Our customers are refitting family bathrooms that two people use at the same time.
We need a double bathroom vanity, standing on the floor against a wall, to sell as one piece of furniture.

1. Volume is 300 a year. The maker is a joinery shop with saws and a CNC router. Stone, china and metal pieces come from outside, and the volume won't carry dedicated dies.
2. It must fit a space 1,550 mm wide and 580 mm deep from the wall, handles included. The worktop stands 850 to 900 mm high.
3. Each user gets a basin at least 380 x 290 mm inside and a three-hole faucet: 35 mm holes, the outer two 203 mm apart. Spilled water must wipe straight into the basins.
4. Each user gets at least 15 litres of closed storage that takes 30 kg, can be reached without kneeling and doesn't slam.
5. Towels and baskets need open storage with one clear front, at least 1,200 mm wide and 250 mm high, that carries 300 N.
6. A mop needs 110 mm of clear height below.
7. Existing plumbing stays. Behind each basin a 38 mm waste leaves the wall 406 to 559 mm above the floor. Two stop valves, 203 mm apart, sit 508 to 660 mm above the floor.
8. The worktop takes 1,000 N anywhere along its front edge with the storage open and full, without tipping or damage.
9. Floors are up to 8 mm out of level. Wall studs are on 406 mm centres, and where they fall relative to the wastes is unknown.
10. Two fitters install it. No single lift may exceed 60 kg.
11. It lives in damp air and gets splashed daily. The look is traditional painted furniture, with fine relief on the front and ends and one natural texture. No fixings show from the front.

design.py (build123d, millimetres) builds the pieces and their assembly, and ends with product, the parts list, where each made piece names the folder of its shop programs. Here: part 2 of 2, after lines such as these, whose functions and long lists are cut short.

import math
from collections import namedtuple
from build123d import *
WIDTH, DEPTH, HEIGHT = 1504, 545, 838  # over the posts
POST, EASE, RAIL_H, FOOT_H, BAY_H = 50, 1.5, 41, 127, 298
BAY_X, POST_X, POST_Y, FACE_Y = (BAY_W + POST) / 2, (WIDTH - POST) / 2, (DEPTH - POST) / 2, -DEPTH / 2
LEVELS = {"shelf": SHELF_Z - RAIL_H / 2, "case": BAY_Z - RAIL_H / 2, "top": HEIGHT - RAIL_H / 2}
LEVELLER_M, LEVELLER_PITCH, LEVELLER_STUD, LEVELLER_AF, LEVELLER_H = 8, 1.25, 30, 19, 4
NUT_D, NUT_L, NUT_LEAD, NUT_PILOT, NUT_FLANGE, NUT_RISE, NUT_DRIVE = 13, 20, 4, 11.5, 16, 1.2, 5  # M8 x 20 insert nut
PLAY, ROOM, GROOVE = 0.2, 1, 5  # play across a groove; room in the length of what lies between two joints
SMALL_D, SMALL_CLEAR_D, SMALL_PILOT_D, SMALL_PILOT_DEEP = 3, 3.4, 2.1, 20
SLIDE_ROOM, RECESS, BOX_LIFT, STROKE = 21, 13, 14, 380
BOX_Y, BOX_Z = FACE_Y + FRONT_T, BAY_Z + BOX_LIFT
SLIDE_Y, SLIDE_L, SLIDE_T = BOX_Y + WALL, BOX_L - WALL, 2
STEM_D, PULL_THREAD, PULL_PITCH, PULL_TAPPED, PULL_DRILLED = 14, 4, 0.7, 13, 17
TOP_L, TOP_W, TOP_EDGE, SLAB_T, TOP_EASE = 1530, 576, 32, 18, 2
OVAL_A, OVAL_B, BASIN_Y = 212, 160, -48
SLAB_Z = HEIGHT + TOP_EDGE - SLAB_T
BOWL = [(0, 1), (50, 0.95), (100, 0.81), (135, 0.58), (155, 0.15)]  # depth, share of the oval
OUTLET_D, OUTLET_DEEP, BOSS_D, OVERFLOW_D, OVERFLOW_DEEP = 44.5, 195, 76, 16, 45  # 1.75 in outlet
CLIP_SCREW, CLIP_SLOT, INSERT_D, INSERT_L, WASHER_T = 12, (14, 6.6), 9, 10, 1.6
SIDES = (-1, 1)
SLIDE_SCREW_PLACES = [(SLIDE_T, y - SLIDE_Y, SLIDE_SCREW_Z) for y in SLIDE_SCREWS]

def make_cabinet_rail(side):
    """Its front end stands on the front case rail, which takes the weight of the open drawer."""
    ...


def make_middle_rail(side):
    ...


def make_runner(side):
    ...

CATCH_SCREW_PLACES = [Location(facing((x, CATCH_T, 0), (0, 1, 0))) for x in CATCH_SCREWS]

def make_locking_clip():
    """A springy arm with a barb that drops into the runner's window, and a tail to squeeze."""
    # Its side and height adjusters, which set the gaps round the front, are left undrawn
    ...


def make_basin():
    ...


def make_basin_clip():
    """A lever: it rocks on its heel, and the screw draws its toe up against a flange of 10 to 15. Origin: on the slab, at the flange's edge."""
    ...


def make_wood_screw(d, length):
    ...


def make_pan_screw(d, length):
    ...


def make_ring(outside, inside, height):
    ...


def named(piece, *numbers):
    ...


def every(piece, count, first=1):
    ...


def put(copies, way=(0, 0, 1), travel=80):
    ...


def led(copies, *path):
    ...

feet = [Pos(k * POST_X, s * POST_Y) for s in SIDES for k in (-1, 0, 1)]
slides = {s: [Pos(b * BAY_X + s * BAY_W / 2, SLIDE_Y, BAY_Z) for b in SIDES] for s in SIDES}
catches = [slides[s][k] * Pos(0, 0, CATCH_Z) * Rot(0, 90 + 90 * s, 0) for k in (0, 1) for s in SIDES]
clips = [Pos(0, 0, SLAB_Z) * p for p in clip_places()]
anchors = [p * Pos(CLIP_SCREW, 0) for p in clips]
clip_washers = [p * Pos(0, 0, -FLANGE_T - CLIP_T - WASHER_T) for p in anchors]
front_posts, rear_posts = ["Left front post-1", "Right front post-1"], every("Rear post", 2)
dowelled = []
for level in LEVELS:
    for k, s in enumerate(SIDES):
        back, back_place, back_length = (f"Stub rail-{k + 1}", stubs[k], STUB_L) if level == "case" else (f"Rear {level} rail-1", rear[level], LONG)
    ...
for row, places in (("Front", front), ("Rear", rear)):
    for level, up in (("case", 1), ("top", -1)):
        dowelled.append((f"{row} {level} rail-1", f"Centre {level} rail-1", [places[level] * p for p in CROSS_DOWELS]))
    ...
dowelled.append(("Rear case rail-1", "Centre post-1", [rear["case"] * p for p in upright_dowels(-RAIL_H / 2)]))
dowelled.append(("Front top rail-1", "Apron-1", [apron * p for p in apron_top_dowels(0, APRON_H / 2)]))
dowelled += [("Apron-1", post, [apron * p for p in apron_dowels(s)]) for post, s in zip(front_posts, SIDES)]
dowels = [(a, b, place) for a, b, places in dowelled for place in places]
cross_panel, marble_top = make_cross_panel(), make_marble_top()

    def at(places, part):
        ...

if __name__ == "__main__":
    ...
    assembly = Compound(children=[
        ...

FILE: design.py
        *at(slides[-1], make_cabinet_rail(-1)),  # Left cabinet rail
        *at(slides[-1], make_middle_rail(-1)),  # Left middle rail
        *at(slides[-1], make_runner(-1)),  # Left runner
        *at(slides[1], make_cabinet_rail(1)),  # Right cabinet rail
        *at(slides[1], make_middle_rail(1)),  # Right middle rail
        *at(slides[1], make_runner(1)),  # Right runner
        *at([p * Pos(-s * x, y, z) * Rot(0, -90 * s, 0) for s in SIDES for p in slides[s] for x, y, z in SLIDE_SCREW_PLACES], make_wood_screw(3.5, 16)),  # Slide screw
        *at(catches, make_locking_clip()),  # Locking clip
        *at([c * p for c in catches for p in CATCH_SCREW_PLACES], make_wood_screw(SMALL_D, 12)),  # Locking clip screw
        Pos(0, 0, SLAB_Z) * marble_top,  # Marble top-1
        *at([Pos(s * BAY_X, BASIN_Y, SLAB_Z) for s in SIDES], make_basin()),  # Basin
        *at(clips, make_basin_clip()),  # Basin clip
        *at([p * Pos(0, 0, INSERT_L) * Rot(180, 0, 0) for p in anchors], make_ring(INSERT_D, 6, INSERT_L)),  # Insert
        *at(clip_washers, make_ring(12, 6.4, WASHER_T)),  # Washer
        *at([p * Rot(180, 0, 0) for p in clip_washers], make_pan_screw(6, 25)),  # Basin screw
    ])

    PAINT = "#6a7f89 paint"  # colour coat, glaze and lacquer, sprayed after the glue-up on sanded, broken edges
    solid = ["Left front post", "Right front post", "Rear post", "Front stile", "Rear stile", "Centre post", "Centre top rail", "Centre case rail",
             *(f"{row} {level} rail" for row in ("Front", "Rear", "End") for level in LEVELS), "Stub rail", "Shelf bearer", "Foot", "Slide bearer",
             "Front reeding", "End reeding", "Front bead", "End bead", "Long border", "Short border", "Long lipping", "Short lipping"]
    plywood = ["Cross panel", "Back panel", "Floor panel", "Apron", "Corner block", "Shelf board", "Drawer front", "False front",
               "Box front", "Box side", "Box bottom", "Left box back", "Right box back", "Notch side", "Notch end"]
    made = {name: ("mahogany", PAINT) for name in solid} | {name: ("plywood", PAINT) for name in plywood} | {
        "Pull": ("brass CC754S", "nickel"), "Basin clip": ("stainless steel 304", "stainless steel"),
        "Long spline": ("bamboo", "bamboo"), "Short spline": ("bamboo", "bamboo")}
    pieces = {name: {"folder": name.lower().replace(" ", "_"), "material": material, "finish": finish} for name, (material, finish) in made.items()}
    pieces["Pull"]["threads"] = [{"male": False, "d": PULL_THREAD, "pitch": PULL_PITCH, "from": [0, 0, 0], "to": [0, 0, PULL_TAPPED]}]
    pieces |= {name: {"bought": size} for name, size in {
        "Block screw": "WOOD 4x40", "Bearer screw": "WOOD 4x70", "False front screw": "WOOD 4x35",
        "Drawer front screw": "WOOD 4x25", "Bottom screw": "WOOD 3x25", "Slide screw": "WOOD 3.5x16", "Locking clip screw": "WOOD 3x12",
        "Long pull screw": "ISO7045 M4x40", "Short pull screw": "ISO7045 M4x25", "Basin screw": "ISO7045 M6x25", "Washer": "ISO7089 M6"}.items()}
    pieces |= {
        "Dowel": {"bought": "wood dowel 10 x 40, beech, fluted", "material": "beech", "finish": "beech", "grams": 2.2},
        "Foot dowel": {"bought": "wood dowel 25 x 75, beech, fluted", "material": "beech", "finish": "beech", "grams": 26},
        "Foot insert": {"bought": "screw-in insert nut M8 x 20, die-cast, with flange and hexagon drive", "material": "zinc alloy", "finish": "zinc", "grams": 4.4,
                        "threads": [{"male": False, "d": LEVELLER_M, "pitch": LEVELLER_PITCH, "from": [0, 0, NUT_RISE - NUT_L], "to": [0, 0, NUT_RISE - NUT_DRIVE]},
                                    {"male": True, "d": NUT_D, "pitch": -NUT_LEAD, "from": [0, 0, 0], "to": [0, 0, NUT_RISE - NUT_L]}]},
        "Leveller": {"bought": "low levelling glide M8 x 30, stainless, nylon-faced hexagon base 19, 100 kg",
                     "material": "stainless steel 304", "finish": "stainless steel", "grams": 20,
                     "threads": [{"male": True, "d": LEVELLER_M, "pitch": LEVELLER_PITCH, "from": [0, 0, LEVELLER_H], "to": [0, 0, LEVELLER_H + LEVELLER_STUD]}]},
        "Pull washer": {"bought": "large washer M4, ISO 7093", "material": "zinc steel", "finish": "zinc steel", "grams": 0.8},
        "Cane": {"bought": "woven rattan cane webbing, 1/2 in weave, off the roll", "material": "rattan", "finish": "#dcbd8c paint", "grams": 300},
        "Marble top": {"bought": "polished Carrara marble vanity top, 60 in, two oval cut-outs, 8 in faucet drillings", "material": "marble",
                       "finish": "#ececec paint", "grams": round(marble_top.volume * 2.68e-3)},
        "Basin": {"bought": "oval undermount basin, bowl 424 x 320, with overflow", "material": "vitreous china", "finish": "white paint", "grams": 5500},
        "Insert": {"bought": "brass stone anchor M6 x 10", "material": "brass", "finish": "brass", "grams": 3,
                   "threads": [{"male": False, "d": 6, "pitch": 1, "from": [0, 0, 0], "to": [0, 0, INSERT_L]}]},
        "Locking clip": {"bought": "adjustable locking clip for undermount drawer slide", "material": "acetal (POM)", "finish": "dark grey plastic", "grams": 3},
    }
    hands, members = ("Left", "Right"), {"cabinet rail": 380, "middle rail": 170, "runner": 200}
    pieces |= {f"{hand} {member}": {"bought": f"undermount drawer slide 400, {hand.lower()}, full extension, soft-close, 40 kg a pair",
                                    "material": "zinc steel", "finish": "zinc steel", "grams": grams} for hand in hands for member, grams in members.items()}

    LEFT, RIGHT, FORE, AFT, ABOVE, BELOW = (-1, 0, 0), (1, 0, 0), (0, -1, 0), (0, 1, 0), (0, 0, 1), (0, 0, -1)
    OUT = (LEFT, RIGHT)
    glued = [(a, b) for a, b, _ in dowelled] + [(f"Dowel-{n}", host) for n, (a, b, _) in enumerate(dowels, 1) for host in (a, b)]

    def glue(copies, *hosts):
        glued.extend((copy, host) for copy in copies for host in hosts)

    def close(onto, copies, way, *parts):
        """Drives the dowels that join copies to what is there, and closes the joints; parts names those that come as groups."""
        pins = [f"Dowel-{n}" for n, (a, b, _) in enumerate(dowels, 1) if a in onto and b in copies or b in onto and a in copies]
        return [put(pins, way, 30), *(put([c], way) for c in parts or copies)]

    def stack(*copies):
        return [put([copies[0]], ABOVE, 100)] + [step for a, b in zip(copies, copies[1:]) for step in close([a], [b], ABOVE)]

    def panelled(case_rail, panel_copy, top_rail, *numbers):
        """A case rail takes its slide bearers on the bench, where the driver has room; then its panel and the top rail."""
        bearers = named("Slide bearer", *numbers)
        glue(bearers, case_rail)
        glue([panel_copy], case_rail, top_rail)
        return {"group": panel_copy.lower(), "steps": [put([case_rail]), put(bearers), put([c for m in numbers for c in every("Bearer screw", 2, 2 * m - 1)]),
                                                       put([panel_copy]), put([top_rail])]}

    def lipped(front_copy, k):
        long, short = every("Long lipping", 2, 2 * k + 1), every("Short lipping", 2, 2 * k + 1)
        glue(long + short, front_copy)
        return [put([front_copy]), *(put([c], way, 30) for c, way in zip(long + short, (ABOVE, BELOW, RIGHT, LEFT)))]

    # The carcass. Each panel enters its glued grooves edge first.
    front_frame = ["Front case rail-1", "Front stile-1", "Apron-1", "Front top rail-1"]
    rear_frame = ["Rear shelf rail-1", "Centre post-1", "Rear case rail-1", "Rear stile-1", "Rear top rail-1", *every("Stub rail", 2)]
    cross = ["Centre case rail-1", "Centre top rail-1", *every("Shelf bearer", 2)]

    order = [{"group": "front frame", "steps": [*stack(*front_frame[:2]), put(["Apron-1"], AFT), *close(front_frame[1:3], front_frame[3:], ABOVE)]},
             panelled(cross[0], "Cross panel-3", cross[1], 2, 3), put(rear_frame[:1]), *stack(*rear_frame[1:4]),
             *(led([f"Back panel-{n}"], (2 * GROOVE * s, 0, 0), (0, 0, BAY_H)) for n, s in enumerate(SIDES, 1)),
             *close(rear_frame[3:4], rear_frame[4:5], ABOVE), put(rear_frame[5:], BELOW, 30), *close(rear_frame, cross, FORE, "@cross panel-3", *cross[2:]),
             *(led([f"Floor panel-{n}"], (2 * GROOVE * s, 0, 0), (0, -DEPTH, 0)) for n, s in enumerate(SIDES, 1)),
             *close(cross, front_frame, FORE, "@front frame"), *close(cross, ["Front shelf rail-1"], FORE)]
    glue(["Cross panel-3"], "Front stile-1", "Rear stile-1")
    glued += [("Apron-1", "Front stile-1"), ("Centre post-1", "Rear shelf rail-1")]
    for k, out in enumerate(OUT):
        n, posts = k + 1, [front_posts[k], rear_posts[k]]
        rails = [f"End {level} rail-{n}" for level in LEVELS]
        borders = every("Long border", 2, 2 * k + 1) + every("Short border", 2, 2 * k + 1)
        order += [
            panelled(rails[1], f"Cross panel-{n}", rails[2], 3 * k + 1),
            {"group": f"end {n}", "steps": [put(posts[:1]), *close(posts[:1], rails, AFT, rails[0], f"@cross panel-{n}"),
                                            *close(rails, posts[1:], AFT), *(put([c], out, 20) for c in borders)]},
            *close(front_frame + rear_frame + ["Front shelf rail-1"], posts, out, f"@end {n}")]
        glue([f"Cross panel-{n}"], *posts, *borders)
        glue([f"Back panel-{n}"], posts[1], *rear_frame[2:5], f"Stub rail-{n}")
        glue([f"Floor panel-{n}"], rails[1], "Front case rail-1", "Rear case rail-1", "Centre case rail-1", f"Stub rail-{n}")
    for k, (row, n, ways) in enumerate((("Front", 1, (AFT, RIGHT)), ("Front", 2, (LEFT, AFT)), ("Rear", 2, (FORE, LEFT)), ("Rear", 1, (RIGHT, FORE)))):
        order += [put([f"Corner block-{k + 1}"]), *(put([f"Block screw-{2 * k + j + 1}"], way, 45) for j, way in enumerate(ways))]
        glue([f"Corner block-{k + 1}"], f"{row} top rail-1", f"End top rail-{n}")

    # Feet, bands and shelf
    order += [put(copies, BELOW, 60) for copies in (["Foot dowel-1"], every("Foot", 6), every("Foot insert", 6), every("Leveller", 6))]
    glued += zip(every("Foot", 6), [front_posts[0], "Foot dowel-1", front_posts[1], rear_posts[0], "Centre post-1", rear_posts[1]])
    glued += [("Foot dowel-1", "Front shelf rail-1"), ("Foot-2", "Front shelf rail-1"), ("Foot-5", "Rear shelf rail-1")]
    for k, level in enumerate(LEVELS):
        for strips, host, way in ((named("Front reeding", k + 1) + every("Front bead", 2, 2 * k + 1), f"Front {level} rail-1", FORE),
                                  *((named("End reeding", 2 * k + n) + named("End bead", 4 * k + n, 4 * k + n + 2), f"End {level} rail-{n}", OUT[n - 1]) for n in (1, 2))):
            order += [put(strips[:1], way, 20), put(strips[1:], way, 20)]
            glue(strips, host)
    splines = every("Long spline", 2), every("Short spline", 2)
    order += [led([c], (0, 0, 30), (0, -DEPTH, 0)) for c in ("Shelf board-1", "Cane-1")] + [put(pair, ABOVE, 20) for pair in splines]
    glue(["Shelf board-1"], "Front shelf rail-1", "Rear shelf rail-1", *every("End shelf rail", 2), *cross[2:], "Cane-1")
    glue(splines[0] + splines[1], "Shelf board-1", "Cane-1")

    # Fronts, slides and drawers
    bodies, joints, stops, snaps = {"frame": []}, [], [], []
    moving = {bay: [f"{bay} drawer", f"rail {n}", f"rail {n + 1}"] for bay, n in (("left", 1), ("right", 3))}
    for k, bay in enumerate(moving):
        n, pair = k + 1, 2 * k + 1
        order += [{"group": f"false front {n}", "steps": [*lipped(f"False front-{n}", k + 2), put([f"Pull-{n + 2}"], FORE),
                                                          put([f"Pull washer-{n + 2}"], AFT), put([f"Short pull screw-{n}"], AFT)]},
                  put([f"@false front {n}"], FORE), led(every("False front screw", 4, 4 * k + 1), (0, 150, 0), (0, 0, BAY_H))]
        for side, hand in enumerate(hands):
            order += [put([f"{hand} {member}-{n}" for member in members], FORE, 450), put(every("Slide screw", 3, 6 * side + 3 * k + 1), OUT[1 - side], 30)]
            snaps.append([f"Locking clip-{pair + side}", f"{hand} runner-{n}", "snap"])
        sides, notch, backs = every("Box side", 2, pair), every("Notch side", 2, pair), [f"{hand} box back-{n}" for hand in hands]
        wall_copy, bottom, end = f"Box front-{n}", f"Box bottom-{n}", f"Notch end-{n}"
        box = [put([bottom]), put([end]), put(notch, AFT, 20), *(put([c], way, 20) for c, way in zip(backs, OUT)), put(every("Bottom screw", 3, 3 * k + 1), BELOW, 30),
               put([f"@box front {n}"], FORE), *(put([c], way, 20) for c, way in zip(sides, OUT))]
        clipped = [put([wall_copy]), put(every("Locking clip", 2, pair), AFT, 30), put(every("Locking clip screw", 4, 4 * k + 1), AFT)]
        face = lipped(f"Drawer front-{n}", k)
        fitted = [put(every("Drawer front screw", 4, 4 * k + 1), AFT, 30), put([f"Pull-{n}"], FORE), put([f"Pull washer-{n}"], AFT, 20), put([f"Long pull screw-{n}"], AFT, 45)]
        order += [{"group": f"drawer front {n}", "steps": face}, {"group": f"box front {n}", "steps": clipped},
                  {"group": f"drawer {n}", "steps": [*box, put([f"@drawer front {n}"], FORE), *fitted]}, put([f"@drawer {n}"], FORE, 450)]
        glue([wall_copy, end, *sides, *notch, *backs], bottom)
        glue(sides, wall_copy)
        glue(notch, end)
        glued += [*zip(backs, sides), *zip(backs, notch)]
        drawer, first, second = moving[bay]
        bodies[drawer] = [c for step in box + clipped + face + fitted for c in step["put"] if c[0] != "@"] + [f"{hand} runner-{n}" for hand in hands]
        bodies[first], bodies[second] = ([f"{hand} middle rail-{n}"] for hand in hands)
        # Both middle rails travel together, at half the drawer's speed; here each stage is a joint of its own
        # The slides' own springs hold the drawer shut, and with both clips squeezed it lifts off its runners, which is no joint here
        for name, on, unit, more in ((first, "frame", ("Left middle rail", "Left cabinet rail"), {}), (drawer, first, ("Left runner", "Left middle rail"), {}),
                                     (second, "frame", ("Right middle rail", "Right cabinet rail"), {"after": {first: STROKE / 2}})):
            joints.append({"name": name, "type": "slide", "on": on, "moves": name, "at": [SIDES[k] * BAY_X, SLIDE_Y, BOX_Z],
                           "axis": FORE, "range": [0, STROKE / 2], "holds_by": [f"{member}-{n}" for member in unit], **more})
        stops.append({"joint": drawer, "at": 0, "between": [f"Left runner-{n}", f"Left cabinet rail-{n}"]})

    # Levellers
    for n, place in enumerate(feet, 1):
        name = f"leveller {n}"
        bodies[name] = [f"Leveller-{n}"]
        joints.append({"name": name, "type": "screw", "on": "frame", "moves": name, "at": list(place.position), "axis": BELOW, "pitch": LEVELLER_PITCH,
                       "range": [0, 360 * LEVELLER_STUD / LEVELLER_PITCH], "comes_out": True})
        stops.append({"joint": name, "at": 0, "between": [f"Leveller-{n}", f"Foot insert-{n}"]})

    # The base is levelled and screwed to two studs; then the top goes onto a bed of silicone.
    order += [{"group": "top", "steps": [put(["Marble top-1"]), *(put(every(piece, count), BELOW, 40) for piece, count in (
        ("Insert", 8), ("Basin", 2), ("Basin clip", 8), ("Washer", 8), ("Basin screw", 8)))]}, put(["@top"], ABOVE, 250)]
    glue(every("Insert", 8) + every("Basin", 2) + ["Front top rail-1", "Rear top rail-1", "Centre top rail-1", *every("End top rail", 2)], "Marble top-1")

    def opened(bay, share):
        return dict.fromkeys(moving[bay], share * STROKE / 2)

    product = {
        "name": "Double console vanity with marble top and cane shelf",
        "yearly": 300,
        "pieces": pieces,
        "bodies": bodies,
        "joins": [[a, b, "glue"] for a, b in glued] + snaps,
        "joints": joints,
        "stops": stops,
        "order": order,
        "show": [{"move": opened("right", 1), "seconds": 1.4}, {"move": opened("left", 1), "seconds": 1.4},
                 {"move": opened("left", 0.12) | opened("right", 0.12), "seconds": 1.6}, {"move": opened("left", 0) | opened("right", 0), "seconds": 1.6}],
        # It stands on its levellers; wall screws, faucets, drains and traps are the installer's. The shelf's load lies on the cane, over its board
        "carries": [{"on": ["Marble top-1"], "newtons": 1000}, {"on": ["Shelf board-1"], "newtons": 300}, *({"on": [c], "newtons": 300} for c in every("Box bottom", 2))],
        "spec": {"size": [TOP_L, TOP_W, HEIGHT + TOP_EDGE],
                 "flows": [{"of": "water", "bar": 0, "in": [s * BAY_X, BASIN_Y, SLAB_Z - BOWL[-1][0]], "out": [s * BAY_X, BASIN_Y, SLAB_Z - OUTLET_DEEP + 2], "bore": 32}
                           for s in SIDES]},
    }
